Farm contractors spray rice terraces, orchards and small wet fields that a tractor can't enter. Today they walk them with knapsack sprayers, close to the chemical. A farm-equipment brand wants a six-rotor spraying drone, made for it under contract and sold through its dealers.

One operator drives it to the field, sets it up without tools, and refills liquid and changes batteries by hand between flights. It follows the ground and sees obstacles through dust, spray and darkness. Liquid must stop at once when spraying stops. It takes the spray tips that growers already stock.

The maker casts, moulds, machines, presses, welds and coats, assembles electronics, and buys motors, cells, hoses and standard parts from a broad supply base. It doesn't laminate carbon fibre.

| Need | Target or limit |
|---|---|
| Production | 20,000 a year |
| Liquid carried | 20 litres, 20 kg |
| Mass with battery, without liquid | 27.5 kg at most |
| Battery supply | 51.8 V nominal |
| Hover at full load | 6.2 kW, for 9 minutes |
| Full thrust | at least 1.5 times take-off weight |
| Emptying a full load | within 6 minutes at 3 bar |
| Spray tips | 110° flat fan, size 01, 15 mm flange, 0.39 l/min at 3 bar |
| Size in flight | 2.8 m wide, 2.5 m long, 0.9 m high |
| Size on the road | 1.3 x 1.2 m of load floor, 0.9 m high |
| Surroundings | outdoors, wet, 0 to 40 °C |

## Design

**What six rotors must lift**

At the mass limit the loaded aircraft weighs 47.5 kg. Without carbon laminate I expect to exceed that, so I size for 52 kg: 52 x 9.81 / 6 = 85 N a rotor in hover.

Power sets the rotor's diameter. An 838 mm rotor should give 85 N for 3.5 N m at 2,450 rpm, which is 898 W at the shaft and 5.4 kW for six. A 700 mm rotor of equal efficiency would need about 1,075 W, or 6.5 kW in all, over the limit before any motor losses.

At 3,200 rpm each rotor should give 146 N for 6 N m. That is the load case for arms and hinges. For landing I take 2 g on four legs, 255 N each.

**Placing the rotors inside 2.5 m**

An even hexagon with 870 mm between neighbours and rotors at nose and tail is 2 x (870 + 419) = 2,578 mm long, which is too much. Turned by 30° it fits, but then three arms on each side have to be stowed past one another.

So I pull the nose and tail rotors in to 692 mm from the centre and put the other four at 838 mm to the side and 435 mm fore and aft. Seen from above, neighbouring side rotors clear each other by about 30 mm.

**Getting it onto the load floor**

Detachable arms would mean parting power, data and hose joints on every trip, in spray residue. The arms fold instead.

- The side arms swing 113° on hinges 675 mm from their motors. At one level, front and rear tubes would lie along the same line beside the frame. The front motors therefore sit 127 mm higher, and the rear arms fold first.
- The nose and tail arms fold down. Swung sideways through 113°, the nose arm would run into the front side arm's hinge.
- A level tail hinge would bring the point where its tube and motor axes cross down to 81 mm above the ground, and the motor's bell reaches 78 mm below that point. Leaning the hinge 20° raises it by about 25 mm.

**Locking a hinge that carries the flight load**

A side rotor puts 146 N x 0.675 m = 99 N m on its hinge. On the pin alone, across a fork 29.8 mm wide, that is a 3.3 kN couple. So root and knuckle overlap as two half shells, and a nylon sleeve on an M48 x 3 thread draws a cone over both. It takes nine turns by hand. Disc springs brake the unlocked hinge.

The tube is 38 x 1.5 mm 6061-T6. Where it leaves the knuckle it carries 146 N x 583 mm = 85 N m, or 56 MPa on a section modulus of 1,510 mm³. Carbon tube would be lighter, but the maker doesn't laminate it.

**A frame around a hole**

The liquid is the only large mass that changes, so the tank belongs near the rotors' centre. It stands 20 mm ahead of it. With the rest balanced on that centre, emptying moves the balance by about 20 x 20 / 52 = 8 mm. Exchanged with the battery, 113 mm off centre, it would move the balance by over 40 mm.

Tank and battery lift out upward through one bay. The frame round it is an A380 die casting with 3 mm walls, closed underneath by two cast floors, bonded and screwed on. A frame of bent sheet would need many joints just where six arms pull. The arms rise 2° and the box walls lean 2° to stay square to them, which also gives the casting its draft.

The tank is blow-moulded HDPE. Its shoulders rest on the side beams, and its front and back are welded together at one spot so that they bulge less. The battery hangs in a bent sheet strap.

**Ten nozzles and four pumps**

Eight nozzles, two beneath each side rotor, pass 3.1 l/min and need 6.4 minutes. Two more on the skids raise this to 3.9 l/min and 5.1 minutes.

One large pump couldn't feed front and rear separately without extra valves. Four diaphragm pumps can, through a four-channel meter. The busiest feeds three nozzles, 1.17 l/min. With a 2 mm stroke at 3,000 rpm each sweeps about 1.6 l/min, so it needs some 73% volumetric efficiency. A spring-loaded valve in every nozzle shuts off the drip.

**Motors and blades**

Each rotor is driven directly by a bought frameless 100 x 15 mm outrunner; a gearbox would add mass and another seal. Two 6901 bearings carry the shaft, and a circlip beneath the lower one takes the 146 N thrust.

The blades are glass-filled nylon, moulded in two hands. They swing on 6 mm pivots between 7075 plates. At full speed each pulls outward with about 2.3 kN.

**Seeing the ground, and standing on it**

Cameras alone fail in dust and darkness, so a rotating 24 GHz radar hangs beneath the tank in a sealed drum, 58 mm above the ground. Its bridge also carries the coupling that opens the tank's valve as the tank drops in.

The legs are 22 x 1.5 mm tube, splayed 9°. The landing load acts 77 mm outboard of the lower bolt: 20 N m, about 70 MPa at the drilled section if the skid held the legs fore and aft and the brace took nothing.

**Processes at 20,000 a year**

That volume pays for dies. Hinges, pods, motor bases and bells are die-cast, with their fits, threads and screw holes machined. Brackets and trays are blanked and bent. Covers, stem clamps and nozzle bodies are moulded. Tubes are sawn and drilled in jigs.

**Wires inside, hoses outside**

Power and data run inside each arm tube, with 25 mm of slack for the fold. A board in the tail feeds the rear arms. One in the nose feeds the front arms, through a cable in the right side beam. Hoses are tied under the side arms, away from the fold, where a leak can be seen and can't reach the wiring. Gaskets seal the electronics, and membranes let them breathe.

**Building and servicing it**

Hinge roots, legs and skids go on first, then the radar bridge, battery tray, floors with their boards, and pumps. The arms with their motors follow, each on one pin. Pod housings, radome and covers close the electronics. Tank and battery drop in, and the blades come last. Two quarter-turn latches release the battery; nozzle caps come off by hand.

**Check against the brief**

- Production: suited to the chosen processes; tooling not costed.
- Liquid: about 21 litres estimated to the brim, so 20 litres leave 5% of air. To be tested. A tank that 20 litres fill to the brim would spill chemical on the hands that close it.
- Mass: missed. I estimate 33.4 kg with wires and hoses, against 27.5, and so 53.4 kg at take-off, 3% more than I sized for. Cast and drawn aluminium is the reason. 5.9 kg must go. Magnesium would save only some 3 kg on roughly 9 kg of castings, so thinner walls and a lighter structure throughout have to be worked out too, and may cost stiffness.
- Supply: met, 14 cells in series, 51.8 V.
- Hover power: to be tested, and unlikely to be met before the mass is down. At 53.4 kg the shafts take 5.4 x (53.4 / 52)^1.5 = 5.6 kW, which leaves 10% of 6.2 kW for losses, pumps and electronics. At 47.5 kg they would take 4.7 kW.
- Hover time: to be tested, and it hangs on that power. 51.8 V x 22.5 Ah = 1,166 Wh. With the usual 20% kept for landing, 932 Wh last 9.0 minutes at 6.2 kW; an 18 Ah battery would last 7.2. The pack has 3.6 litres of room, so it must hold 325 Wh a litre, which pouch cells reach.
- Thrust: 6 x 146 / 524 = 1.7 calculated; to be tested. Full power is 2.0 kW a shaft, about 43 A with losses, and 260 A for all six. It is for seconds only, in which the arm cables warm by about 1 K a second and the thinner motor leads by 2 to 3. A fuse that blows in flight can bring the aircraft down, so each arm's fuse is rated 60 A, where 40 A would be overloaded, and the battery's connector, fuse and switch 300 A. Each speed controller is to limit its motor to 50 A, a setting that isn't in the model yet; that leaves the fuses to clear shorts.
- Emptying: 5.1 minutes calculated; pump delivery at 3 bar to be tested.
- Stopping the liquid at once: not shown. The nozzle valves shut at about 0.7 bar, and how fast the hoses fall to that from 3 bar has to be measured.
- Spray tips: met, at all ten nozzles: the 15 mm flange sits in a 15.2 mm cap bore.
- Set-up without tools: arms, sleeves, blades and latches all move by hand. Whether a hand-tight nylon sleeve holds the hinge's 99 N m, wet and after creep, must be worked out and tested before release.
- Size in flight: met, 2.51 m wide against 2.8, 2.21 m long against 2.5 and 0.80 m high against 0.9.
- Size on the road: met, about 1.16 x 1.05 m on a floor of 1.3 x 1.2 m, and 0.80 m high where 0.9 m is allowed. The rear blades, laid outward to clear the nose, set the width.
- Wet, 0 to 40 °C: to be tested, as are the nylon blades at full speed and the radar's view of ground and obstacles.

The model that follows doesn't have the lighter structure yet. It can't be released for sale before the mass is right.

design.py (build123d, millimetres) builds the pieces and their assembly, and ends with product, the parts list, where each made piece names the folder of its shop programs. Part 1 of 4:

FILE: design.py
"""Six-rotor crop-spraying drone with a 20 litre tank. The nose points to +y."""

from collections import namedtuple
from functools import cache
from math import asin, atan, cos, degrees, pi, radians, sin, sqrt, tan

from build123d import *


CUT, KEEP = Mode.SUBTRACT, Mode.INTERSECT
UP, DOWN, BOTH = (0, 0, 1), (0, 0, -1), (1, -1)
FLIP = Rot(180, 0, 0)
ALONG_X = Rot(0, 90, 0)
PITCH = {3: 0.5, 4: 0.7, 5: 0.8, 6: 1, 10: 1.5}
CLEAR = {3: 3.4, 4: 4.5, 5: 5.5}
PILOT = {2.9: 2.3, 3.5: 2.8, 4.2: 3.3}
Bore = namedtuple("Bore", "place d depth kind", defaults=["drill"])  # kind: drill, tap or ream
Pads = namedtuple("Pads", "at count d pitch turn")  # a row of holes in a board for a heavy plug


def spot(at, out=UP):
    """A place on a face; its z points out of the work."""
    return Plane(at, z_dir=out).location


def slope(angle):
    return tan(radians(angle))


def point(place, x=0, y=0, z=0):
    return (place * Pos(x, y, z)).position


def way(place, x=0, y=0, z=0):
    return point(place, x, y, z) - place.position


def corners(x, y):
    return [(x, y), (-x, y), (-x, -y), (x, -y)]


def mirrored(half):
    """A closed outline from its right half."""
    return [*half, *[(-x, y) for x, y in reversed(half)]]


# ---------------------------------------------------------------- arms
# An arm's own frame: origin where tube and motor axes cross, x outward, z along the motor shaft.
Arm = namedtuple("Arm", "motor heading length roll spin blades")
SPAN_X, SPAN_Y, SPAN_END = 838, 435, 692
SWEEP, DIHEDRAL = 21, 2
SIDE_ARM, END_ARM = 675, 405  # hinge to motor
DIP = 2.5  # the rear hinges lean, so that these arms fold in under the front ones
TAIL_LEAN = 20  # the tail arm folds down aslant, so that its motor clears the ground
ARM = [
    Arm((0, SPAN_END, 591), 90, END_ARM, -90, 1, 75),
    Arm((-SPAN_X, SPAN_Y, 618), 180 - SWEEP, SIDE_ARM, 0, -1, 130),
    Arm((-SPAN_X, -SPAN_Y, 491), 180 + SWEEP, SIDE_ARM, 180 + DIP, 1, 60),
    Arm((0, -SPAN_END, 519), 270, END_ARM, TAIL_LEAN - 90, -1, 10),
    Arm((SPAN_X, -SPAN_Y, 491), -SWEEP, SIDE_ARM, -DIP, 1, 95),
    Arm((SPAN_X, SPAN_Y, 618), SWEEP, SIDE_ARM, 180, -1, 140),
]
SIDES, ENDS, FRONT, REAR, AERIALS, BLANKED = (1, 2, 4, 5), (0, 3), (0, 1, 5), (2, 3, 4), (1, 5), (0, 2, 3, 4)
TUBES = {"Side arm tube": (1, 5), "Rear arm tube": (2, 4), "End arm tube": ENDS}
PODS = [Pos(a.motor) * Rot(0, 0, a.heading) * Rot(0, -DIHEDRAL, 0) for a in ARM]
HINGES = [pod * Pos(-a.length, 0, 0) * Rot(a.roll, 0, 0) for pod, a in zip(PODS, ARM)]
TUBE_D, TUBE_WALL, TUBE_START, TUBE_END = 38, 1.5, 54, -53  # start from the hinge, end from the motor
CRUSH_D, CRUSH_WALL = 8, 1  # a sleeve carries each bolt that crosses a tube

# Hinge: x along the arm, the pivot along z at y = PIVOT
PIVOT, LUG_R, FOLD, PIN_D, PIN_L = 34, 7, 113, 6, 30
SEAT, FLANGE_T, FLANGE_W, ROOT_PITCH = -28, 6, 58, 46
SCARF, SCARF_RISE, CONE_R, CONE_ANGLE, SHELL = 50, 2.5, 24.4, 2, 4
LUG_T, FORK_W, BUSH_D, BUSH_FLANGE, BRAKE_T = 11, 29.8, 8, 1, 2.2
FORK_GAP = LUG_T + 2 * (BUSH_FLANGE + BRAKE_T)
HEEL, LUG_END, EYE_R, LUG_BLEND = 12, 20, 10, 2
HEEL_STOP = HEEL * cos(radians(FOLD)) - LUG_R * sin(radians(FOLD))
LOCK_D, LOCK_PITCH, LOCK_TURNS, LOCK_THREAD, RELIEF_D = 48, 3, 9, (64, 92), 44
SLEEVE, SLEEVE_THREAD, SLEEVE_RIB = (26, 88), (60, 80), 30.4
SOCKET_D, DOWEL_X = TUBE_D + 0.1, 59.5
NUT_PLATE_T, NUT_PLATE_BORE, CABLE_WAY = 5, 40, 25
SEATS = [hinge * Pos(SEAT, 0, 0) * ALONG_X for hinge in HINGES]
ROOT_BOLTS = [Pos(c) for c in corners(ROOT_PITCH / 2, ROOT_PITCH / 2)]
ROOT_DOWELS = [Pos(25 * s, 12 * s) for s in BOTH]
PINS = [hinge * Pos(0, PIVOT, 0) * Rot(180 * (a.roll > 90), 0, 0) for hinge, a in zip(HINGES, ARM)]  # z toward the pin's head

# Pod
DECK_Z, POD_FLOOR, POD_WALL, POD_CORNER, CLAMP_GAP = 24, -40, 2, 12, 0.3
POD_GASKET_T, POD_GAP, BUNG_T, LOOM_D = 2, 1.3, 5, 9.6
POD_RIM, POD_SOLE = (-50, 60, 37), (-46, 42, 31)  # inboard end, outboard end, half width
SADDLE_END, SADDLE_TOP, SADDLE_STEP = -194, 38, [(-118, 9), (-104, 0)]
NECK_END, STEM_X, CROSS_BOLT_X, EAR_T = -68, -85, -172, 5
POD_CRUSH = (TUBE_D - 2 * TUBE_WALL, SADDLE_TOP - 8)
POD_CLAMP, POD_SEATS = [(-58, 26.5), (-58, -26.5)], [(28, 40.5), (28, -40.5)]
POD_EARS = POD_CLAMP + POD_SEATS
STEM_EARS = [(STEM_X, 26.5), (STEM_X, -26.5)]
GUARD_R, GUARD_FLOOR, GUARD_TOP, GUARD_T, GUARD_SCREWS = 61, 44, 49, 2, [(-30, 20), (-30, -20)]
LEAD_X, LEAD_D, DECK_T, AERIAL_X, AERIAL_Z, AERIAL_STUD = 39, 12, 3, -4, POD_FLOOR - 1, 5
AERIAL_JACK, POD_VENT = 22, spot((POD_SOLE[0] + 10, 0, POD_FLOOR), DOWN)
BOARD_T = 1.6
ESC_Z, ESC_X, ESC_SIZE = -35, -2, (84, 56, 9)
ESC_SCREWS, ESC_FEED, ESC_PHASES = corners(34, 22), Pads((-11, 0), 2, 4.5, 7.2, 90), Pads((35, 0), 3, 3.6, 6, 90)
LAMP_LEAN = degrees(atan((POD_RIM[1] - POD_SOLE[1]) / (-POD_FLOOR - POD_GAP)))
LAMP = Pos((POD_RIM[1] + POD_SOLE[1]) / 2, 0, (POD_FLOOR - POD_GAP) / 2) * Rot(0, 90 + LAMP_LEAN, 0)

STATOR_D, STATOR_BORE, STATOR_Z = 100, 29, (55, 70)
CAN_D, CAN_Z, CAN_SPIGOT, BELL_TOP, HUB_TOP = 108, (52, 74), 105, 81, 88
SHAFT_D, BEARING_D, BEARING_W, BEARING_Z = 12, 24, 6, (28, 64)
BASE_D, BASE_T, BASE_BORE, BASE_WAIST, BEARING_SEAT = 60, 6, 21.6, 49, BEARING_D - 0.016
SHAFT_END, SHAFT_HEAD, SHAFT_FIT, CLIP_GROOVE, CLIP_T, CLIP_Z = 24.8, (15, 2), 0.04, 11.5, 1, BEARING_Z[0] - 0.1
MOTOR_BOLTS = [Rot(0, 0, 45 + 90 * k) * Pos(23, 0, 0) for k in range(4)]

# Propeller: 33 x 9 inch, folding; 85 N for 3.5 N m at 2450 rpm, 146 N for 6 N m at 3200 rpm
ROTOR_R, ROTOR_PITCH, BLADE_PIVOT, ROOT_R, ROOT_T = 419, 229, 28, 15, 9
PLATE_T, SPACER, HUB_SCREWS = 4, (25, 44, 12), [(0, 15), (0, -15)]
PIVOT_L = SPACER[2] + 2 * PLATE_T  # the pivot's shoulder passes through both plates
BLADE_Z = HUB_TOP + PLATE_T + BUSH_FLANGE + ROOT_T / 2
TOP_PLATE_Z = HUB_TOP + PLATE_T + SPACER[2]
# radius, chord, thickness, camber, share of the full pitch angle
BLADE_ROWS = [(44, 28, 6.1, 0, 0), (62, 35, 6, 0, 0.15), (90, 56, 5.2, 1.6, 0.6), (130, 77, 4.5, 4, 1), (180, 81, 4.3, 5, 1),
              (240, 74, 4, 4.7, 1), (300, 64, 3.6, 4.1, 1), (355, 52, 3.1, 3.3, 1), (395, 40, 2.6, 2.4, 1), (ROTOR_R, 22, 2, 1.1, 1)]
ROTORS = [pod * Rot(0, 0, a.blades) for pod, a in zip(PODS, ARM)]
BLADES = [Rot(0, 0, turn) * Pos(BLADE_PIVOT, 0, 0) for turn in (0, 180)]

# Nozzle bar: origin on the stem's axis, in the bar's top face
STEM_D, STEM_WALL, STEM_TOP, BAR_Z, BAR_T, BAR_DEPTH = 22, 1.5, -23, -264, 3, 22
NOZZLE_X, TEE_AT, STEM_SCREW = (94, -184), (0, 25), 16
NOZZLE_D, BARREL_D, NOZZLE_END, INLET_Z, INLET_X = 18, 15, -19, 14, 12
UNION_L, TEE_ARM, NOZZLE_EAR, DRIP_VALVE = 13, 8, 20.5, (9, 8)
NOZZLE_CAP_TOP = -BAR_T - 1.2  # clear of the bar: the cap stops on its gasket alone
BAYONET_Z, BAYONET_LUG, BAYONET_TURN, BAYONET_CATCH = -10, (5, 3), 55, 0.35
BARS = [PODS[i] * Pos(STEM_X, 0, BAR_Z) for i in SIDES]

# ---------------------------------------------------------------- centre frame
WALL, SEAT_T, RIM_Z, BEAM_TOP, NOSE_TOP, ARCH_Z, LIMB_Z = 3, 5, 492, 542, 628, 467, 433
BASE_Z = LIMB_Z - 4  # the level of the plan outlines
BEAM_X, BAY_X, BAY_Y, WEB_Y = 170, 138, (-163, 99), -61
ARCH_X, RAMP_Y = (132, 160), (-108, -144)
BEAM_RIB = [(163, 96), (168, 96), (168, 132), (202, 140), (202, 144), (163, 135)]
SEAT_RIBS = [*[(i, s * y, reach, 86) for i, y, reach in ((0, 32, 22), (3, 39, 20)) for s in BOTH], (2, 32, 18, 80), (4, -32, 18, 80)]  # arm, offset, reach, height each way
NOSE_HATCH = mirrored([(125, 124), (125, 196), (35, 226)])
TAIL_HATCH = mirrored([(46, -200), (46, -182), (118, -182), (118, -210), (35, -238)])
NOSE_COVER = mirrored([(147, 107), (147, 214), (38, 250)])
TAIL_COVER = mirrored([(140, -168), (140, -219), (38, -252)])
NOSE_SCREWS = mirrored([(140, 116), (140, 206)])
TAIL_SCREWS = mirrored([(52, -175), (132, -178), (132, -211)])
COVER_T, FLOOR_T, FLOOR_SEAM, FLOOR_LAP, TAB_H, BOSS_H, INSERT_L = 2, 3.2, -56, 15, 13, 7, 4
FLOOR_END = -260  # short of the tail arm's flange
COVER_GASKET_T, COVER_GAP, LIMITER_D = 3, 2, 7  # bosses round the screws set the foam's squeeze
SOCKET_Y, SOCKET, SOCKET_FLANGE, SOCKET_SCREWS = -184, (52, 16), (82, 23), [(34, 0), (-34, 0)]
RTK_AT, CLIP_AT, LATCH_AT = (166, 153), (149, -145), (150, -108)
MAST_STUD, CLIP_SCREWS, LINER_D, LINER_LIP = 11, [(0, 9), (0, -9)], 45, 8
CLIPS = [Pos(s * CLIP_AT[0], CLIP_AT[1], BEAM_TOP) * Rot(0, 0, 90 - 90 * s) for s in BOTH]
LATCHES = [Pos(s * LATCH_AT[0], LATCH_AT[1], BEAM_TOP) * Rot(0, 0, 90 + 90 * s) for s in BOTH]
LATCH_TURN, LATCH_STOP, BUFFER_D = 90, Pos(0, -10, 0), 7
CABLE_D, GROMMET_HOLE = 4, 10
FLOOR_VENTS = [spot((s * 174, y, z - FLOOR_T), DOWN) for y, z in ((165, RIM_Z), (-165, LIMB_Z)) for s in BOTH]
GROMMETS = [(-95, 179), (-60, 179), (60, 179), (95, 179), (90, 203), (-151, 66), (-151, 42)]  # pumps, meter, radar, level

# Boards: length, width, corner radius; place
HUB_SIZE, HUB_AT, HUB_HOLES = (150, 56, 4), Pos(0, 138, RIM_Z + BOSS_H), corners(70, 23)
POWER_SIZE, POWER_AT, POWER_HOLES = (150, 56, 4), Pos(0, -202, ARCH_Z + BOSS_H), corners(70, 23)
SPRAY_SIZE, SPRAY_AT, SPRAY_HOLES = (130, 42, 4), Pos(0, 212, RIM_Z + BOSS_H), corners(60, 16)
FEED_PITCH, TERMINAL_H = 12, 8
HUB_FEED, POWER_FEED = [(66, -8), (66, 7)], [(-31, -9), (-16, -9)]  # M5 terminals: minus, plus
AVIONICS, TRAY_T, DAMPER_H = Pos(0, 175, NOSE_TOP), 3, 6
FLIGHT_SIZE, FLIGHT_AT, FLIGHT_HOLES = (76, 76, 4), AVIONICS * Pos(0, 0, TRAY_T + DAMPER_H), corners(33, 33)
AVIONICS_W, AVIONICS_SCREWS = 90, corners(22, 56)

# ---------------------------------------------------------------- landing gear
LEG_D, LEG_WALL, SPLAY, RAKE, LEG_Y, LEG_TOP, LEG_BOLTS = 22, 1.5, 9, 8, 83, 42, (10, 32)
SKID_DROP, SKID_L, SKID_W, SKID_T, FOOT_T, FOOT_BOLT = 482, 590, 24, 5, 4, 23
BRACE_D, BRACE_Z, BRACE_INSET = 16, 200, 16
LEG_BOSS, WASHER_T = LEG_D / 2 + 3.5, 1  # the sleeves reach through the cap to the washers
LEG_CRUSH, BRACE_CRUSH = (LEG_D - 2 * LEG_WALL, LEG_BOSS), (BRACE_D - 2 * LEG_WALL, BRACE_D / 2)
NUT_BAR = (12, LEG_BOLTS[0] - 6, LEG_BOLTS[1] + 6)  # width and ends
LEG_SADDLE = 0.5  # between leg and beam
LEG_X = BEAM_X + (LEG_D / 2 + LEG_SADDLE) / cos(radians(SPLAY))
LEG_DROP = SKID_DROP / cos(radians(RAKE))
LEG_SEAT, FOOT_SCREW, PAD_WAIST = 4, 26, -8
FOOT_Y = LEG_Y + SKID_DROP * slope(RAKE)
GEAR = [Pos(s * LEG_X, 0, RIM_Z) * Rot(0, -s * SPLAY, 0) for s in BOTH]
LEGS = [side * Rot(0, 0, 90 - 90 * s) * Pos(0, e * LEG_Y, 0) * Rot(e * RAKE, 0, 0) for side, s in zip(GEAR, BOTH) for e in BOTH]
FEET = [leg * Pos(0, 0, -LEG_DROP) * Rot(0, 0, 180 * (k % 2)) for k, leg in enumerate(LEGS)]
SKIDS = [side * Pos(0, 0, -SKID_DROP) for side in GEAR]
TEE_DROP = (RIM_Z - BRACE_Z) / way(LEGS[0], z=1).Z
TEE_LEAN = degrees(asin(-way(LEGS[0], z=1).X))
BRACE_X, BRACE_Y, _ = point(LEGS[0], z=-TEE_DROP)
BRACE_L = round(2 * (BRACE_X - BRACE_INSET))
TEES = [Plane(point(leg, z=-TEE_DROP), (s, 0, 0), Vector(s, 0, 0).cross(way(leg, z=1))).location for leg, s in zip(LEGS, (-1, -1, 1, 1))]
BRACKET_Y, BRACKET_W, BRACKET_REACH, BRACKET_SCREWS = -40, 28, 88, [(0, 7), (0, -7)]
BRACKET_ARM = Pos(-13, 0, 60)  # from the top of the upright; the splay droops it inboard
BRACKETS = [skid * Pos(0, BRACKET_Y, 0) * Rot(0, 0, 90 + 90 * s) for skid, s in zip(SKIDS, BOTH)]
NOZZLES = [*[bar * Pos(x, 0, 0) * Rot(0, 0, 180 * (x > 0)) for bar in BARS for x in NOZZLE_X],
           *[bracket * BRACKET_ARM * Pos(BRACKET_REACH, 0, BAR_T / 2) * Rot(0, 0, 180) for bracket in BRACKETS]]

# ---------------------------------------------------------------- radar, tank, pumps, battery
RADAR_D, RADAR_Z, RADAR_NECK, RADAR_BOLTS = 140, (58, 180), 62, corners(16, 16)
RADOME_SCREWS = [Rot(0, 0, 45 + 90 * k) * spot((RADAR_D / 2 - 0.1, 0, RADAR_Z[1] - 6), (1, 0, 0)) for k in range(4)]
SCANNER_SCREWS, RADAR_GLAND = [(0, 18), (0, -18)], (-50, 0)
RADOME_T, RADOME_PLAY, RADAR_SPIGOT, RADAR_VENT = 2, 0.2, 18, spot((50, 0, RADAR_Z[1] + 4))
RADOME_MOUTH = [(0, 0.8), (1, 0.5), (8.5, 0.5), (10, 0)]  # depth and relief: the O-ring passes the screw holes free
SEAL_SIZE, SEAL_ROOT, SEAL_W, SEAL_Z = (130, 3), 130.8, 3.7, RADAR_Z[1] - 13  # the radome's O-ring and its groove
BRIDGE_Z, BRIDGE_T, BRIDGE_W = BRACE_Z + BRACE_D / 2, 3, 64
BRIDGE_BOLTS, SCANNER_Z = corners(22, BRACE_Y), BRIDGE_Z - 5.8
TANK_Y, TANK_DEPTH, TANK_WALL, TANK_FLOOR, TANK_EDGE, TANK_DRAFT, GROOVE_X = 20, 154, 2.5, 240, 13, 1, 42
FILLER_LEAN, FILLER_D, FILLER_H, CAP_D, CAP_PITCH, CAP_THREAD = 25, 72, 30, 110, 3, (-22, -5)
STUB_D, STUB_H, COLLAR_THREAD, CAP_CROWN, CROWN_T, VENT_HOLE = 67, 11, 8, 8, 2.7, 8
FILLER = Pos(-131, 0, 735) * Rot(0, -FILLER_LEAN, 0)
TANK = Pos(0, TANK_Y, 0)
KEY_X, KEY_DEPTH, TANK_TIE_Z = 95, 12, 450
OUTLET, DRAIN, DOCK_SCREWS = (0, 34), (-100, 42), [(24, 0), (-24, 0)]
DOCK, DOCK_BORE, DOCK_EAR_T, FUNNEL_H = TANK * Pos(*OUTLET, BRIDGE_Z) * Pos(0, 38 * slope(TANK_DRAFT)), 16.6, 3, 25
DOCK_SPOUT, SPOUT_L = Pos(0, 0, -14) * Rot(0, 0, 45) * ALONG_X, 30
SHEET_T, BEND_R = 2, 4
Tray = namedtuple("Tray", "y floor top half width flange lean")  # half: to the straps' outer faces at the frame's rim
PUMP_TRAY = Tray(161, 342, RIM_Z - FLOOR_T, 126, 114, 24, 0)
BATTERY_TRAY = Tray(-113, 349, 522, BAY_X, 70, 0, DIHEDRAL)
# Pump: z along the motor's shaft, the diaphragm strokes along x, the liquid passes along y.
PUMPS = [Pos(x, 160, PUMP_TRAY.floor) * Rot(0, 0, 180 * (x > 0)) for x in (-98, -38, 38, 98)]
CRANKCASE = (-21, 18.6, 21, 41)  # back, head face, half width, top
PUMP_SCREWS, PUMP_EARS, PORT_X, PORT_Z, PORT_END = [(5, 0), (-10, 0)], [(0, 25), (0, -25)], 26.4, 20, 42
PORT_MOUTH, PORT_SEAL = 30, 34  # where a spigot enters its socket, and its O-ring
ECCENTRIC, CARRIER_T, CARRIER_W, PISTON_D, PISTON_X, DIAPHRAGM_X, VALVE_D, VALVE_L = 1, 4.6, 24, 13, 18.8, 20.3, 7, 8
STROKE_AXIS = Pos(0, 0, PORT_Z) * ALONG_X
HEAD_SCREWS = corners(15.5, 15.5)
PORTS = [Pos(PORT_X, 0, PORT_Z) * Rot(-90 * s, 0, 0) for s in BOTH]
MANIFOLD, METER, BLOCK_SCREWS = Pos(0, 117, PUMP_TRAY.floor), Pos(0, 203, PUMP_TRAY.floor), [(50, 0), (-50, 0)]
BLOCK_T, BYPASS = 26, Pos(33, 0, 7) * Rot(-90, 0, 0)
METER_PORTS = [(104 + UNION_L, 0, z) for z in (92, 72, 52)]  # front arm, rear arm, skid
HANGERS = [(x, PUMP_TRAY.y - 10 + y) for x, y in corners(139, 16)]
STAY_W, STAY_Z, STAY_HANGERS = 64, 94, [(21, 240), (-21, 240)]
BATTERY, BATTERY_SIZE, BATTERY_H, LID_H, CASE_T = Pos(0, BATTERY_TRAY.y, BATTERY_TRAY.floor), (238, 94), 211, 28, 2.5
BATTERY_LID = BATTERY * Pos(0, 0, BATTERY_H)
PLUG_Y, HANDLE_GAP, HANDLE_SCREWS = SOCKET_Y - BATTERY_TRAY.y, 24, [(52, 0), (-52, 0)]
CASE_DRAFT, GUIDE_PLAY, BUTTON = 0.6, 0.3, Pos(88, 0, LID_H)
PLUG_SCREWS = [(22, PLUG_Y), (-22, PLUG_Y)]
HOOD, PLUG_W, PLUG_PLAY = (-36, 36, PLUG_Y - 14, 0, 6), SOCKET[0] + 4, 0.3
CONTACTS, DATA_PINS, GUIDE_PINS = (-15, -5, 5, 15), [(-10, 5), (0, 5), (10, 5)], [(22.5, 0), (-22.5, 0)]
CASE_SCREWS = [spot((s * (BATTERY_SIZE[0] / 2 - 0.1), y, -7), (s, 0, 0)) for s in BOTH for y in (22, -22)]


# ================================================================ features
def outline(points, radius=0):
    """A polygon with rounded corners; a third number in a point is that corner's own radius."""
    flat = [tuple(p[:2]) for p in points]
    area = sum(a[0] * b[1] - a[1] * b[0] for a, b in zip(flat, flat[1:] + flat[:1]))
    with BuildSketch() as sketch:
        Polygon(*(flat if area > 0 else flat[::-1]), align=None)
        for p in points:
            if r := (p[2] if len(p) > 2 else radius):
                fillet(sketch.vertices().sort_by_distance((*p[:2], 0))[0], r)
    return sketch.sketch


def oblong(x0, x1, y0, y1, radius=0):
    return outline([(x0, y0), (x1, y0), (x1, y1), (x0, y1)], radius)


def panel(length, width, radius=0, at=(0, 0)):
    return oblong(at[0] - length / 2, at[0] + length / 2, at[1] - width / 2, at[1] + width / 2, radius)


def slot(a, b, width):
    with BuildSketch() as sketch:
        SlotCenterPoint(((a[0] + b[0]) / 2, (a[1] + b[1]) / 2), b, width)
    return sketch.sketch


def inset(shape, by):
    with BuildSketch() as sketch:
        add(shape)
        if by:
            offset(amount=-by, kind=Kind.INTERSECTION)
    return sketch.sketch


def pad(sketch, z0, z1, taper=0, edge=0, mode=Mode.ADD, on=Plane.XY):
    """Extrudes from z0 to z1, narrowing by the taper in degrees; edge rounds the far end."""
    with BuildPart() as feature:
        extrude(sketch, abs(z1 - z0))
        if taper:
            draft(feature.faces().sort_by(Axis.Z)[1:-1], Plane.XY, taper)
        if edge:
            fillet(feature.faces().sort_by(Axis.Z)[-1].edges(), edge)
        if z1 < z0:
            mirror(about=Plane.XY, mode=Mode.REPLACE)
    add(on.location * Pos(0, 0, z0) * feature.part, mode=mode)


def twin_pad(sketch, half, taper=0, edge=0, mode=Mode.ADD, on=Plane.XY):
    """Extrudes both ways from a parting plane."""
    with BuildPart() as feature:
        for s in BOTH:
            pad(sketch, 0, s * half, taper, edge, on=on)
    add(feature.part, mode=mode)


@cache
def revolved(*profile):
    """(radius, z) points turned about z."""
    with BuildPart() as feature:
        revolve(Plane.XZ * outline(profile), Axis.Z)
    return feature.part


def spun(profile, mode=Mode.ADD, place=Location()):
    add(place * revolved(*profile), mode=mode)


def post(d, z0, z1, taper=0, at=((0, 0),), mode=Mode.ADD, place=Location()):
    """Round bosses or holes, d across at z0 and narrowing toward z1."""
    one = revolved((0, z0), (d / 2, z0), (d / 2 - abs(z1 - z0) * slope(taper), z1), (0, z1))
    add([place * Pos(x, y, 0) * one for x, y in at], mode=mode)


def ring(bore, d, z0, z1, mode=Mode.ADD, place=Location()):
    spun([(bore / 2, z0), (d / 2, z0), (d / 2, z1), (bore / 2, z1)], mode, place)


def blend(first, z0, last, z1, corner, edge, mode=Mode.ADD):
    """A loft between two polygons; corner rounds its flanks and edge its far end."""
    with BuildPart() as feature:
        loft([Pos(0, 0, z0) * first, Pos(0, 0, z1) * last], ruled=True)
        fillet(feature.edges().group_by(Axis.Z)[1], corner)
        fillet(feature.faces().sort_by(Axis.Z)[-1 if z1 > z0 else 0].edges(), edge)
    add(feature.part, mode=mode)


def drilled(blank, bores):
    """The blank with its drilled, reamed and tapped holes; a tap drill runs three pitches past its thread."""
    holes = []
    for place, d, depth, kind in bores:
        core, deep = ((d - PITCH[d]) / 2, depth + 3 * PITCH[d]) if kind == "tap" else (d / 2, depth)
        step = [(d / 2, -depth), (core, -depth)] if kind == "tap" else []
        holes.append(place * revolved((0, 0.5), (d / 2, 0.5), *step, (core, -deep), (0, -deep - core * slope(31))))
    with BuildPart() as part:
        add(blank)
        add(holes, mode=CUT)
    return part.part


def tube(d, wall, z0, z1, place=Location()):
    with BuildPart() as part:
        ring(d - 2 * wall, d, z0, z1, place=place)
    return part.part


def crush_span(bore, top):
    """A crush sleeve stands on the inside of its tube's far wall; z = 0 on the tube's axis."""
    return -round(sqrt(bore**2 - CRUSH_D**2) / 2, 2), top


def make_crush_sleeve(bore, top):
    return tube(CRUSH_D, CRUSH_WALL, *crush_span(bore, top))


def bare_board(size, holes, *rows):
    with BuildPart() as part:
        pad(panel(*size), 0, BOARD_T)
        post(3.2, 0, BOARD_T, at=holes, mode=CUT)
        for at, count, d, pitch, turn in rows:
            post(d, 0, BOARD_T, 0, [(pitch * (k - (count - 1) / 2), 0) for k in range(count)], CUT, Pos(at) * Rot(0, 0, turn))
    return part.part


# ================================================================ standard parts
def hexagon(flats):
    with BuildSketch() as sketch:
        RegularPolygon(flats / 2, 6, major_radius=False)
    return sketch.sketch


def shank(d, length):
    return [(0, -length), (0.38 * d, -length), (d / 2, 0.12 * d - length), (d / 2, 0)]


@cache
def make_cap_screw(d, length):
    head, key = {3: (5.5, 2.5), 4: (7, 3), 5: (8.5, 4)}[d]
    with BuildPart() as part:
        spun([*shank(d, length), (head / 2, 0), (head / 2, 0.9 * d), (0.45 * head, d), (0, d)])
        pad(hexagon(key), d, 0.45 * d, mode=CUT)
    return part.part


@cache
def make_button_screw(d, length):
    with BuildPart() as part:
        spun([*shank(d, length), (0.95 * d, 0), (0.95 * d, 0.1 * d), (0.75 * d, 0.38 * d, 0.6 * d), (0.4 * d, 0.55 * d), (0, 0.55 * d)])
        pad(hexagon((d + 1) / 2), 0.55 * d, 0.22 * d, mode=CUT)
    return part.part


@cache
def make_tapping_screw(d, length):
    with BuildPart() as part:
        spun([(0, -length), (0.1 * d, -length), (d / 2, 0.8 * d - length), (d / 2, 0), (0.95 * d, 0), (0.95 * d, 0.48 * d), (0.63 * d, 0.83 * d), (0, 0.83 * d)])
        for size in ((d, d / 4), (d / 4, d)):
            pad(panel(*size), 0.83 * d, 0.38 * d, mode=CUT)
    return part.part


@cache
def make_shoulder_screw(length):
    """ISO 7379, 6 mm shoulder (f9) with an M5 thread."""
    with BuildPart() as part:
        spun([*shank(5, length + 9.5)[:3], (2.5, -length), (2.98, -length), (2.98, 0), (5, 0), (5, 4), (4.5, 4.5), (0, 4.5)])
        pad(hexagon(3), 4.5, 2, mode=CUT)
    return part.part


@cache
def make_lock_nut(d):
    flats, steel, height = {4: (7, 3.2, 5), 5: (8, 4.7, 6.2)}[d]
    with BuildPart() as part:
        pad(hexagon(flats), 0, steel)
        post(0.94 * flats, steel, height, 17)
        post(d, 0, height, mode=CUT)
    return part.part


def make_nut(d, flats, height):
    with BuildPart() as part:
        pad(hexagon(flats), 0, height)
        post(d, 0, height, mode=CUT)
    return part.part


def make_insert(d, length):
    return tube(d + 1, 0.5, -length, 0)


def make_washer():
    return tube(10, 2.35, 0, WASHER_T)


def make_flanged_bush(length):
    bore, seat = PIN_D / 2 + 0.01, BUSH_D / 2 + 0.02
    with BuildPart() as part:
        spun([(bore, -length), (seat - 0.3, -length), (seat, 0.5 - length), (seat, 0), (7, 0), (7, BUSH_FLANGE), (bore, BUSH_FLANGE)])
    return part.part


def make_hinge_spring():
    """Three nested are 2.4 high when free, and press with 1.8 kN in their gap of 2.2, which brakes the arm with 4 to 5 N m."""
    with BuildPart() as part:
        spun([(3.1, 0.2), (6.25, -0.1), (6.25, 0.6), (3.1, 0.9)])
    return part.part


def make_hinge_shim():
    """Chosen to set the springs' gap; it lies under the lug, where the flight load bears."""
    return tube(12, 2.95, 0, BRAKE_T)


def make_vent():
    with BuildPart() as part:
        post(10, 0, 0.3)
    return part.part


def make_disc_springs():
    with BuildPart() as part:
        spun([(3.1, -0.35), (6.25, -0.6), (6.25, -0.25), (3.5, 0), (6.25, 0.25), (6.25, 0.6), (3.1, 0.35)])
    return part.part


def make_o_ring(bore, cord):
    with BuildPart() as part:
        Torus((bore + cord) / 2, cord / 2)
    return part.part


def make_dowel(length):
    with BuildPart() as part:
        post(3, 0, length)
        chamfer(part.edges().filter_by(GeomType.CIRCLE), 0.3)
    return part.part


def make_bearing_inner():
    return tube(15.8, 1.9, 0, BEARING_W)


def make_bearing_outer():
    with BuildPart() as part:
        ring(16, BEARING_D, 0, BEARING_W)
        for z in (0, BEARING_W - 0.3):
            ring(16, 21, z, z + 0.3, CUT)
    return part.part


def make_shaft_clip():
    with BuildPart() as part:
        post(15, 0, CLIP_T)
        pad(oblong(5, 9, -3.6, 3.6, 1), 0, CLIP_T)
        post(CLIP_GROOVE, 0, CLIP_T, mode=CUT)
        pad(oblong(0, 10, -0.6, 0.6), 0, CLIP_T, mode=CUT)
    return part.part


def make_grommet(hole, wall, bore):
    r, lip, bead = hole / 2, hole / 2 + 2, 0.57 * hole
    with BuildPart() as part:
        spun([(bore / 2, 1.5), (lip, 1.5, 1), (lip, 0), (r, 0), (r, -wall), (bead, -wall), (bead, -wall - 1.5, 1), (bore / 2, -wall - 1.5)])
    return part.part


# ================================================================ folding arms
def cone_r(x):
    """The locking cone that root and knuckle form together."""
    return CONE_R + (SCARF - x) * slope(CONE_ANGLE)


def root_side():
    """The root's share of the barrel: all before the pivot, and the half shell opposite the lug."""
    return outline([(SEAT, 30), (0, 30), (0, SCARF_RISE), (SCARF, -SCARF_RISE), (SCARF, -30), (SEAT, -30)])


def root_bore():
    return [(0, SEAT), (cone_r(SEAT) - SHELL, SEAT), (CONE_R - SHELL, SCARF), (0, SCARF)]


ROOT_BORES = [Bore(spot((0, PIVOT, FORK_W / 2)), PIN_D, FORK_W + 2, "ream"),
              *[Bore(Pos(SEAT + FLANGE_T, 0, 0) * ALONG_X * bolt, CLEAR[5], FLANGE_T + 1) for bolt in ROOT_BOLTS],
              *[Bore(Pos(SEAT, 0, 0) * ALONG_X * dowel * FLIP, 3.1, 3.5) for dowel in ROOT_DOWELS]]


@cache
def hinge_root_casting():
    with BuildPart() as part:
        lug = [(SEAT + 1, 18), (0, 18), (0, PIVOT - LUG_R), (0, PIVOT + LUG_R), (HEEL_STOP + 2, PIVOT + 11, 3), (SEAT + 1, PIVOT + 12)]
        twin_pad(outline(lug), 16)
        post(2 * LUG_R, -16, 16, at=[(0, PIVOT)])
        pad(oblong(0, 60, -FORK_W / 2 - 0.5, FORK_W / 2 + 0.5), SEAT, 10, 1, mode=KEEP, on=Plane.YZ)
        with BuildPart():
            post(2 * cone_r(SEAT), SEAT, SCARF, CONE_ANGLE, place=ALONG_X)
            twin_pad(root_side(), 30, mode=KEEP)
        w = FLANGE_W / 2
        flange = [(-w, -w), (w, -w), (w + 2, -18, 3), (PIVOT + 14, -18, 4), (PIVOT + 14, 18, 4), (w + 2, 18, 3), (w, w), (-w, w)]
        pad(outline(flange, 6), SEAT, SEAT + FLANGE_T, 3, on=Plane.YZ)
        spun(root_bore(), CUT, ALONG_X)
        pad(oblong(28, PIVOT + 8, -11, 11, 3), SEAT, HEEL_STOP - 4.5, 3, 1.5, CUT, Plane.YZ)  # coring
        pad(oblong(14, 52, 0.1 - FORK_GAP / 2, FORK_GAP / 2 - 0.1), LUG_R + 1, HEEL_STOP + 0.5, 2, mode=CUT, on=Plane.YZ)
    return part.part


def make_hinge_root():
    with BuildPart() as part:
        add(drilled(hinge_root_casting(), ROOT_BORES))
        twin_pad(oblong(HEEL_STOP, LUG_R + 1, 14, 52), FORK_GAP / 2, mode=CUT)  # its floor stops the knuckle's heel
    return part.part


KNUCKLE_BORES = [Bore(spot((0, PIVOT, LUG_T / 2)), BUSH_D, LUG_T + 2, "ream"), Bore(spot((DOWEL_X, 0, RELIEF_D / 2)), 3, 5, "ream")]


def knuckle_throat():
    return [(0, -1), (cone_r(-1) - SHELL, -1), (CONE_R - SHELL, SCARF), (17, SCARF + 1), (16.8, TUBE_START + 0.5), (0, TUBE_START + 0.5)]


@cache
def hinge_knuckle_body(stock=0):
    """stock: what the casting has on the thread, the end face and in the socket."""
    start, end = LOCK_THREAD
    r, relief = LOCK_D / 2, RELIEF_D / 2
    thread = [(r + stock, start + 1), (r + stock, end + stock)] if stock else [(r, start + 2), (r, end - 2), (relief, end)]
    with BuildPart() as part:
        spun([(0, -EYE_R), (cone_r(-EYE_R), -EYE_R), (CONE_R, SCARF), (CONE_R - 0.2, SCARF + 2), (relief, SCARF + 5), (relief, start - 2 * stock), *thread, (0, end + stock)], place=ALONG_X)
        barrel = part.part
        twin_pad(outline([(-4, 20), (LUG_END, 20), (LUG_END, 28), (HEEL, PIVOT + LUG_R), (2, PIVOT + EYE_R - 0.3), (-4, PIVOT)]), LUG_T / 2, 3)
        fillet([edge for edge in part.edges(Select.LAST) if barrel.distance_to(edge @ 0.5) < 0.01 and edge.center().Y > 20], LUG_BLEND)
        twin_pad(root_side(), 30, mode=CUT)
        for s in BOTH:
            post(2 * EYE_R, 0, s * LUG_T / 2, 3, [(0, PIVOT)])
            post(BUSH_D - 0.8, s * LUG_T / 2, 0, 3, [(0, PIVOT)], CUT)
            pad(outline([(7, 28), (16, 28), (11, 37), (8, 37)], 1.5), s * LUG_T / 2, s * 2, 5, mode=CUT)
        spun(knuckle_throat(), CUT, ALONG_X)
        post(SOCKET_D - stock, end + stock, TUBE_START + stock, 1.5 if stock else 0, mode=CUT, place=ALONG_X)
    return part.part


def make_hinge_knuckle():
    return drilled(hinge_knuckle_body(), KNUCKLE_BORES)


def make_lock_sleeve(bore=LOCK_D, lean=0):
    """Its cone draws the two half shells together; 5 mm of travel are left for tolerance and wear."""
    (x0, x1), (t0, t1) = SLEEVE, SLEEVE_THREAD
    with BuildPart() as part:
        spun([(cone_r(x0) + 0.6, x0), (29, x0), (27.6, 72), (26.8, t1), (26, x1), (24.4, x1), (24.25, t1), (bore / 2 - lean, t1), (bore / 2 + lean, t0),
              (24.25, t0), (CONE_R + 0.03, SCARF), (cone_r(x0 + 1) + 0.03, x0 + 1)])
        with PolarLocations(SLEEVE_RIB - 1.8, 12):
            pad(panel(3.6, 4, 1.2), x0, 70, 0.7)
    return part.part


def arm_tube_bores(arms):
    """For the dowel that clocks the motor's axis in the knuckle, on either of two arms, and for the pod's cross bolt and its sleeve."""
    top, bolt = Pos(0, 0, TUBE_D / 2), Pos(CROSS_BOLT_X, 0, 0)
    dowels = [Bore(Pos(DOWEL_X - ARM[i].length, 0, 0) * Rot(ARM[i].roll, 0, 0) * top, 3, 4, "ream") for i in arms]
    return [*dowels, Bore(bolt * top, CRUSH_D + 0.1, 4), Bore(bolt * FLIP * top, 4.1, 4)]


def make_arm_tube(arms):
    return drilled(tube(TUBE_D, TUBE_WALL, TUBE_START - ARM[arms[0]].length, TUBE_END, ALONG_X), arm_tube_bores(arms))


# ================================================================ motor pods
def pod_plan(size, wall=0, radius=0):
    return oblong(size[0] + wall, size[1] - wall, wall - size[2], size[2] - wall, radius)


def under_saddle():
    """Side view of all below the mount's rim, which steps up along the saddle's tail."""
    return outline([(-260, -40), (-260, SADDLE_STEP[0][1]), *SADDLE_STEP, (120, 0), (120, -40)])


MOUNT_BORES = [*[Bore(spot((x, y, 0), DOWN), 4, 9, "tap") for x, y in POD_CLAMP + STEM_EARS],
               *[Bore(spot((x, y, -POD_GAP), DOWN), 4, 9 + POD_GAP, "tap") for x, y in POD_SEATS],
               *[Bore(Pos(0, 0, DECK_Z) * bolt, CLEAR[4], 4) for bolt in MOTOR_BOLTS],
               *[Bore(spot((x, y, DECK_Z)), 3, 7, "tap") for x, y in GUARD_SCREWS],
               Bore(spot((CROSS_BOLT_X, 0, SADDLE_TOP)), 4, 10, "tap"), Bore(spot((LEAD_X, 0, DECK_Z)), LEAD_D, DECK_T + 1)]


@cache
def motor_mount_casting():
    def saddle(wall, mode):
        with BuildPart() as tail:
            half = [(17.5, -1), (12.5, SADDLE_TOP - wall, 2.5)] if wall else [(22.5, -1), (15, SADDLE_TOP, 5)]
            pad(outline([*half, *[(-p[0], *p[1:]) for p in half[::-1]]]), SADDLE_END, -40, on=Plane.YZ)
            front = [(TUBE_END - 2, -1)] if wall else [(-40, DECK_Z - 1), (-40, -1)]  # a bulkhead shuts the saddle off from the pod
            side = [(SADDLE_END + wall, -1), (SADDLE_END + 3 + wall, 45), (-82 - wall, 45), (-55 - wall / 2, DECK_Z - 1 - wall), *front]
            twin_pad(outline(side), 30, mode=KEEP, on=Plane.XZ)
        add(tail.part, mode=mode)

    with BuildPart() as part:
        pad(pod_plan(POD_RIM, 0, POD_CORNER), 0, DECK_Z, 3, 3)
        saddle(0, Mode.ADD)
        for x, y in POD_EARS + STEM_EARS:
            pad(slot((x, y / 2), (x, y), 10), 0, 7, 3)
        pad(pod_plan(POD_RIM, 2.5, POD_CORNER - 2.5), 0, DECK_Z - DECK_T, 3, 1.5, CUT)
        saddle(2.5, CUT)
        post(TUBE_D, SADDLE_END - 1, -44, mode=CUT, place=ALONG_X)
        twin_pad(under_saddle(), 60, mode=CUT, on=Plane.XZ)
        post(LIMITER_D, 0, -POD_GAP, 5, POD_SEATS)  # the housing's outer ears bear on them, which sets the gasket's squeeze
        post(10, SADDLE_TOP - 1, POD_CRUSH[1], 5, [(CROSS_BOLT_X, 0)])
        for k in range(4):  # cross ribs on the saddle's back
            pad(panel(3, 18, 1, (STEM_X - 12 - 13 * k, 0)), SADDLE_TOP, SADDLE_TOP + 1.5, 10)
        post(8, DECK_Z - 1, DECK_Z - 6, 5, GUARD_SCREWS)
        spun([(10.1, DECK_Z), (11.9, DECK_Z), (11.7, DECK_Z + 1.5), (10.3, DECK_Z + 1.5)])  # pilot for the motor
    return part.part


def make_motor_mount():
    return drilled(motor_mount_casting(), MOUNT_BORES)


HOUSING_BORES = [*[Bore(spot((x, y, -POD_GAP)), CLEAR[4], EAR_T + 0.5) for x, y in POD_EARS],
                 *[Bore(spot((ESC_X + x, y, ESC_Z)), 3, 6, "tap") for x, y in ESC_SCREWS],
                 Bore(spot((AERIAL_X, 0, AERIAL_Z), DOWN), 5, 7, "tap"), Bore(LAMP, 16, 3), Bore(POD_VENT, 4, 3)]


@cache
def pod_housing_casting():
    with BuildPart() as part:
        blend(pod_plan(POD_RIM), -POD_GAP, pod_plan(POD_SOLE), POD_FLOOR, POD_CORNER, 3)
        spun([(0, NECK_END - 0.6), (22, NECK_END + 0.6), (22, -44), (0, -44)], place=ALONG_X)
        for x, y in POD_EARS:
            pad(slot((x, y / 2), (x, y), 10), -POD_GAP, -POD_GAP - EAR_T, 3)
        pad(panel(200, 120), -POD_GAP, 30, mode=CUT)
        blend(pod_plan(POD_RIM, POD_WALL), -POD_GAP, pod_plan(POD_SOLE, POD_WALL - 0.3), POD_FLOOR + POD_WALL, POD_CORNER - POD_WALL, 1, CUT)
        post(TUBE_D, NECK_END - 1, -44, mode=CUT, place=ALONG_X)
        post(7.6, POD_FLOOR + 1, ESC_Z, 5, [(ESC_X + x, y) for x, y in ESC_SCREWS])
        for z in (ESC_Z - 0.8, AERIAL_Z):
            post(13.4, POD_FLOOR + 1, z, 5, [(AERIAL_X, 0)])
    return part.part


def make_pod_housing():
    return drilled(pod_housing_casting(), HOUSING_BORES)


def make_pod_gasket():
    """Closed-cell foam between mount and housing; its two ends lie against the bung"""
    (x0, x1, y), w, r = POD_RIM, 3.5, POD_CORNER
    half = [(x1, y, r), (x0, y, r), (x0, TUBE_D / 2, 0.5), (x0 + w, TUBE_D / 2, 0.5), (x0 + w, y - w, r - w), (x1 - w, y - w, r - w)]
    with BuildPart() as part:
        pad(outline([*half, *[(x, -y, r) for x, y, r in half[::-1]]]), 0, POD_GASKET_T)
    return part.part


def make_tube_bung():
    """Mount and housing squeeze its flange; the arm's loom is bedded in it with silicone, which seals it and takes its pull"""
    r, plug = TUBE_D / 2 + 0.3, TUBE_D / 2 - TUBE_WALL + 0.15
    with BuildPart() as part:
        spun([(LOOM_D / 2, 0), (plug - 3, 0), (plug - 2.7, -6), (plug - 0.3, -6), (plug, 0), (r, 0), (r - 0.1, BUNG_T), (LOOM_D / 2 + 0.1, BUNG_T)])
    return part.part


def make_lamp_lens():
    with BuildPart() as part:
        pad(panel(36, 26, 5), 0, 7, 10, 2.5)
        pad(panel(32, 22, 3), 0, 5, 10, 1, CUT)
        spun([(6.3, 5.5), (8, 5.5), (7.85, -2), (6.5, -2)])  # spigot, and seat of the lamp
    return part.part


def make_lamp_bezel():
    with BuildPart() as part:
        pad(panel(41, 32, 7), 0, 6, 5)
        pad(panel(36.4, 26.4, 5.2), 0, 6, 8, mode=CUT)
    return part.part


def make_arm_lamp():
    """It shines out along the lens's axis"""
    with BuildPart() as part:
        spun([(0, -2), (6.4, -2), (6.3, 2), (3, 2), (3, 4.5, 2), (0, 4.5)])
    return part.part


def make_motor_guard():
    with BuildPart() as part:
        z, r = DECK_Z, BASE_D / 2 + 0.8
        spun([(r, z), (GUARD_FLOOR, z, 4), (GUARD_R - 0.5, z + 11, 4), (GUARD_R, GUARD_TOP), (GUARD_R - GUARD_T, GUARD_TOP),
              (GUARD_R - 0.5 - GUARD_T, z + 12.1, 2), (GUARD_FLOOR - 0.6, z + GUARD_T, 2), (r + 0.1, z + GUARD_T)])
        pad(slot((25, 0), (LEAD_X, 0), LEAD_D + 6), z + 6, z - 1, 3, mode=CUT)
        post(CLEAR[3], z, z + GUARD_T, at=GUARD_SCREWS, mode=CUT)
        post(4, z, z + GUARD_T, at=[(0, 39), (0, -39)], mode=CUT)  # drains
    return part.part


def make_speed_controller():
    return bare_board(ESC_SIZE, ESC_SCREWS, ESC_FEED, ESC_PHASES, Pads((AERIAL_X - ESC_X, 0), 1, 5, 0, 0))


def make_thermal_pad():
    """As squeezed under the board, from 3.5 to 3 mm"""
    with BuildPart() as part:
        pad(oblong(6, 28, -23, 23), POD_FLOOR + POD_WALL, ESC_Z)
    return part.part


def make_rod_antenna():
    with BuildPart() as part:
        spun([(0, AERIAL_JACK), (1.9, AERIAL_JACK), (1.9, AERIAL_STUD), (2.5, AERIAL_STUD), (2.5, 0), (6.5, 0), (6.5, -4), (4.5, -8), (4, -105, 2), (0, -105)])
    return part.part


# ================================================================ motors
BASE_BORES = [Bore(Pos(0, 0, DECK_Z) * bolt * FLIP, 4, BASE_T + 2, "tap") for bolt in MOTOR_BOLTS]


def motor_base_body(stock=0):
    """stock: what the casting has on the foot, the stator's seat and the bearing seats."""
    s, lean = stock, stock / 2
    foot, top, low, high = DECK_Z - s, STATOR_Z[1] + s, BEARING_Z[0] + BEARING_W - s, BEARING_Z[1] + s
    seat, hub, waist = BEARING_SEAT / 2 - s, STATOR_BORE / 2 - 0.02 + s, BASE_BORE / 2
    lead = 0.01 if stock else 0.4
    with BuildPart() as part:
        spun([(seat + lead, foot), (BASE_D / 2 + s, foot), (BASE_D / 2 + lean, DECK_Z + BASE_T), (16.7, DECK_Z + BASE_T, 2), (16.1, STATOR_Z[0] + s),
              (hub + lean, STATOR_Z[0] + s), (hub - lean, top - lead), (hub - lean - lead, top), (seat + lead, top), (seat, top - lead), (seat - 2 * lean, high),
              (waist - 0.4, high), (waist - 0.9, BASE_WAIST), (waist - 0.4, low), (seat - 2 * lean, low), (seat, foot + lead)])
    return part.part


def make_motor_base():
    return drilled(motor_base_body(), BASE_BORES)


def make_stator():
    z0, z1 = STATOR_Z
    with BuildPart() as part:
        ring(STATOR_BORE, STATOR_D, z0, z1)
        with PolarLocations(STATOR_D / 2, 36):
            pad(panel(7, 2), z0, z1, mode=CUT)
        spun([(33, z0 - 5, 3), (47, z0 - 5, 3), (47, z1 + 5, 3), (33, z1 + 5, 3)])  # windings
        with PolarLocations(24, 6):
            post(13, z0, z1, mode=CUT)
    return part.part


def make_magnet_ring():
    with BuildPart() as part:
        ring(CAN_SPIGOT, CAN_D, *CAN_Z)
        ring(CAN_D - 0.8, CAN_D + 1, CAN_Z[1] - 13, CAN_Z[1] - 9, CUT)  # turned band
        with PolarLocations(STATOR_D / 2 + 1.6, 42):
            pad(panel(2.2, 6), *STATOR_Z)
    return part.part


BELL_BORES = [Bore(spot((x, y, HUB_TOP)), 5, 12, "tap") for x, y in HUB_SCREWS]

def rotor_bell_body(stock=0):
    """stock: what the casting has in the bore and on the hub's faces and the rim's spigot."""
    s, under = stock, BELL_TOP - 3
    spigot, nose, top = CAN_SPIGOT / 2 - 0.02 + s, STATOR_Z[1] - s, HUB_TOP + s
    with BuildPart() as part:
        spun([(0, nose), (7.8, nose), (9.5, under, 1.5), (49.5, under, 1.5), (50, CAN_Z[1] - 3), (spigot - s / 2, CAN_Z[1] - 3), (spigot, CAN_Z[1] - s),
              (CAN_D / 2, CAN_Z[1] - s), (CAN_D / 2 - 0.4, BELL_TOP, 3), (10.4, BELL_TOP), (10, top), (0, top)])
        post(11, BELL_TOP, top, 3, HUB_SCREWS)
        with PolarLocations(0, 6):  # cooling windows; two take the tips of the pivot screws
            pad(outline([(24, -6), (45, -15), (45, 15), (24, 6)], 3.5), BELL_TOP, under, 6, mode=CUT)
        if stock:
            post(SHAFT_D - 0.6, nose, top, 2.2, mode=CUT)
            post(3.8, under, top, 3, HUB_SCREWS, CUT)
        else:
            post(SHAFT_D, nose, top, mode=CUT)
            post(SHAFT_HEAD[0] + 0.4, top, top - SHAFT_HEAD[1] - 0.2, mode=CUT)
    return part.part


def make_rotor_bell():
    return drilled(rotor_bell_body(), BELL_BORES)


def shaft_profile():
    """From the lower end: bearing journal, the bell's press seat, and the head that takes the thrust."""
    r, head, top = SHAFT_D / 2, SHAFT_HEAD[0] / 2, HUB_TOP - 0.2
    seat, under = r + SHAFT_FIT / 2, top - SHAFT_HEAD[1]
    return [(r - 0.5, SHAFT_END), (r, SHAFT_END + 0.5), (r, STATOR_Z[1] + 0.5), (seat, STATOR_Z[1] + 1.5), (seat, under), (head, under), (head, top)]


def make_motor_shaft():
    with BuildPart() as part:
        spun([(0, SHAFT_END), *shaft_profile(), (0, HUB_TOP - 0.2)])
        ring(CLIP_GROOVE, SHAFT_D + 1, CLIP_Z - CLIP_T - 0.1, CLIP_Z, CUT)  # for a DIN 471 circlip
    return part.part


# ================================================================ propellers
def blade_plate_plan():
    x, y = BLADE_PIVOT + 12, SPACER[1] / 2 + 2
    return outline([(x, -9), (x, 9), (8, y), (-8, y), (-x, 9), (-x, -9), (-8, -y), (8, -y)], 8)


PLATE_BORES = [Bore(blade * Pos(0, 0, PLATE_T), PIN_D, PLATE_T + 1, "ream") for blade in BLADES]


def make_blade_plate():
    with BuildPart() as part:
        pad(blade_plate_plan(), 0, PLATE_T)
        post(CLEAR[5], 0, PLATE_T, at=HUB_SCREWS, mode=CUT)
    return drilled(part.part, PLATE_BORES)


SPACER_BORES = [Bore(spot((x, y, SPACER[2])), d, SPACER[2] + 1) for (x, y), d in zip([*HUB_SCREWS, (0, 0)], (CLEAR[5], CLEAR[5], 18))]


def make_blade_spacer():
    """Its sides stop the folding blades"""
    with BuildPart() as part:
        pad(panel(*SPACER[:2]), 0, SPACER[2])
    return drilled(part.part, SPACER_BORES)


def aerofoil(row, hand, along, side):
    """A point of the section: along runs from the leading edge (0) to the trailing edge (1); side is 1 on top, -1 below, 0 on the camber line."""
    r, chord, thick, camber, share = row
    u = min(max(along, 0), 1)
    half = 1.3 * (thick - 0.3) * sqrt(u) * (1 - u) + 0.45 * u
    y, z = (0.46 - along) * chord, camber * (4 * along * (1 - along) - 0.7) + side * half
    angle = share * atan(ROTOR_PITCH / (2 * pi * r))
    return Vector(r - BLADE_PIVOT, hand * (y * cos(angle) - z * sin(angle)), y * sin(angle) + z * cos(angle))


@cache
def make_blade(hand):
    """hand: 1 turns anticlockwise seen from above."""
    stations = (1, 0.75, 0.5, 0.3, 0.14, 0.05, 0.012)
    sections = []
    for row in BLADE_ROWS:
        points = [*[aerofoil(row, hand, u, 1) for u in stations], aerofoil(row, hand, 0, 0), *[aerofoil(row, hand, u, -1) for u in stations[::-1]]]
        steps = [*[-sqrt(u) for u in stations], 0, *[sqrt(u) for u in stations[::-1]]]
        sections.append(Face(Wire([Edge.make_spline(points, parameters=steps), Edge.make_line(points[-1], points[0])])))
    with BuildPart() as part:
        loft(sections)
        twin_pad(slot((0, 0), (16, 0), 2 * ROOT_R), 3.15, 2)
        for s in BOTH:
            post(15, 0, s * ROOT_T / 2, 6)
        post(BUSH_D, -ROOT_T, ROOT_T, mode=CUT)
    return part.part


# ================================================================ nozzle bars
STEM_CLAMP_BORES = [Bore(spot((STEM_X - 14, 0, STEM_TOP - STEM_SCREW), (-1, 0, 0)), 3.7, 4)]


@cache
def stem_clamp_moulding():
    with BuildPart() as part:
        spun([(0, -16), (22.5, -15), (22.5, 15), (0, 16)], place=Pos(STEM_X, 0, 0) * ALONG_X)
        post(28.9, -12, STEM_TOP - 30, 1, [(STEM_X, 0)])
        pad(slot(*STEM_EARS, 13), -CLAMP_GAP, -CLAMP_GAP - EAR_T, 3)
        pad(panel(300, 120), -CLAMP_GAP, 30, mode=CUT)
        post(TUBE_D, -120, -50, mode=CUT, place=ALONG_X)
        post(STEM_D + 0.6, STEM_TOP - 30, STEM_TOP, 0.5, [(STEM_X, 0)], CUT)
        post(STEM_D - 1.2, -12, STEM_TOP, 1, [(STEM_X, 0)], CUT)
        post(CLEAR[4], 0, -CLAMP_GAP - EAR_T, at=STEM_EARS, mode=CUT)
    return part.part


def make_stem_clamp():
    return drilled(stem_clamp_moulding(), STEM_CLAMP_BORES)


STEM_L = STEM_TOP - BAR_Z
STEM_BORES = [Bore(spot((-STEM_D / 2, 0, z), (-1, 0, 0)), PILOT[3.5], 3) for z in (STEM_SCREW, STEM_L - STEM_SCREW)]


def make_stem():
    return drilled(tube(STEM_D, STEM_WALL, 0, STEM_L), STEM_BORES)


BAR_BORES = [Bore(spot((-14, 0, STEM_SCREW), (-1, 0, 0)), 3.7, 4)]


@cache
def nozzle_bar_moulding():
    out, inner = NOZZLE_X
    with BuildPart() as part:
        pad(oblong(inner + 18, out - 18, -10.5, 10.5), -BAR_T, -BAR_DEPTH, 1)
        twin_pad(outline([(inner + 18, 0), (inner + 40, -BAR_DEPTH), (out - 40, -BAR_DEPTH), (out - 18, 0)]), 12, mode=KEEP, on=Plane.XZ)
        for x0, x1 in ((inner + 10, -122), (-119.5, -72), (-69.5, -18), (-15.5, 15.5), (18, out - 10)):  # ribbed channel
            pad(oblong(x0, x1, -8, 8, 2), -BAR_DEPTH, -BAR_T, 1, mode=CUT)
        pad(slot((inner, 0), (out, 0), 24), -BAR_T, 0, 2)
        pad(slot((0, 0), TEE_AT, 20), -BAR_T, 0, 2)
        post(28.6, -BAR_T, 30, 1)
        post(STEM_D + 0.6, 30, 0, 0.5, mode=CUT)
        post(NOZZLE_D + 0.3, -BAR_T, 0, at=[(x, 0) for x in NOZZLE_X], mode=CUT)
        post(3.2, -BAR_T, 0, at=[(out - NOZZLE_EAR, 0), (inner + NOZZLE_EAR, 0)], mode=CUT)
        post(10.3, -BAR_T, 0, at=[TEE_AT], mode=CUT)
        post(5, -BAR_T, 0, mode=CUT)  # drain
    return part.part


def make_nozzle_bar():
    return drilled(nozzle_bar_moulding(), BAR_BORES)


def union(start, place=Location()):
    """The union nut of a bought fitting, which clamps a 6 x 4 hose on its spigot."""
    pad(hexagon(10), start, start + 3, on=Plane(place))
    spun([(0, start), (4, start), (4, start + 4), (5.5, start + 4), (5.5, start + UNION_L, 1.5), (0, start + UNION_L)], place=place)


def make_hose_union():
    with BuildPart() as part:
        post(6, 0, -6)
        union(0)
        post(3, -6, UNION_L, mode=CUT)
    return part.part


NOZZLE_INLET, INLET_CORE = Pos(INLET_X, 0, INLET_Z) * ALONG_X, (4.6, 0, -7, 1)  # cored for the tap drill: size at the mouth, mouth, far end, draft
NOZZLE_BORES = [Bore(NOZZLE_INLET, 6, 8, "tap"), Bore(spot((NOZZLE_EAR, 0, 0), DOWN), PILOT[2.9], 8)]


def nozzle_bore():
    seat, top = DRIP_VALVE[0] / 2, DRIP_VALVE[1]
    return [(0, NOZZLE_END), (5.2, NOZZLE_END), (4.9, -0.6), (seat, 0), (seat, top), (3.9, top), (3.7, INLET_Z + 3.5, 1), (0, INLET_Z + 3.5)]


@cache
def nozzle_body_moulding():
    r, barrel, (width, height) = NOZZLE_D / 2, BARREL_D / 2, BAYONET_LUG
    with BuildPart() as part:
        twin_pad(oblong(-width / 2, width / 2, BAYONET_Z - height, BAYONET_Z, 0.3), r, on=Plane.XZ)  # the cap's two lugs, which pass the hole in the bar
        post(NOZZLE_D, NOZZLE_END, 0, mode=KEEP)
        spun([(0, NOZZLE_END), (barrel - 0.3, NOZZLE_END), (barrel, NOZZLE_END + 0.5), (barrel, -BAR_T - 0.5), (r, -BAR_T), (r, 0),
              (11, 0), (11, 2.5), (7.4, 3.5), (7, INLET_Z + 5.5, 3), (0, INLET_Z + 6.5)])
        spun([(0, 0), (5.2, 0), (5.2, INLET_X - 0.1), (2.5, INLET_X), (0, INLET_X)], place=Pos(0, 0, INLET_Z) * ALONG_X)
        twin_pad(oblong(5, NOZZLE_EAR, 0, 5), 1.5, on=Plane.XZ)  # an ear, screwed to the bar, holds the body and aims it
        post(5.8, 0, 7, at=[(NOZZLE_EAR, 0)])
        spun(nozzle_bore(), CUT)
        post(*INLET_CORE, mode=CUT, place=NOZZLE_INLET)
    return part.part


def make_nozzle_body():
    return drilled(nozzle_body_moulding(), NOZZLE_BORES)


def make_drip_valve():
    """Shuts the nozzle as soon as its pump stops"""
    return tube(DRIP_VALVE[0] + 0.08, 2.5, 0, DRIP_VALVE[1])


def cap_bore():
    r, seat = BARREL_D / 2 + 0.1, NOZZLE_END - 3.6
    return revolved((0, 0), (r + 0.25, 0), (r, seat), (5.6, seat), (5.5, seat - 3), (0, seat - 3))


def bayonet_window(reach=20):
    """The lug rides up a ramp, squeezing the gasket, and drops behind a catch."""
    x, top, low = BAYONET_LUG[0] / 2, BAYONET_Z - 0.05, BAYONET_Z - BAYONET_LUG[1] - 0.6
    with BuildPart() as part:
        pad(outline([(-x - 0.1, low), (17, low), (17, top + 0.4), (5.6, top + 0.4), (x + 0.6, top - BAYONET_CATCH), (x + 0.1, top), (-x - 0.1, top)]), -1.6, -reach, -0.6, on=Plane.XZ)
        add(cap_bore(), mode=CUT)
    return part.part
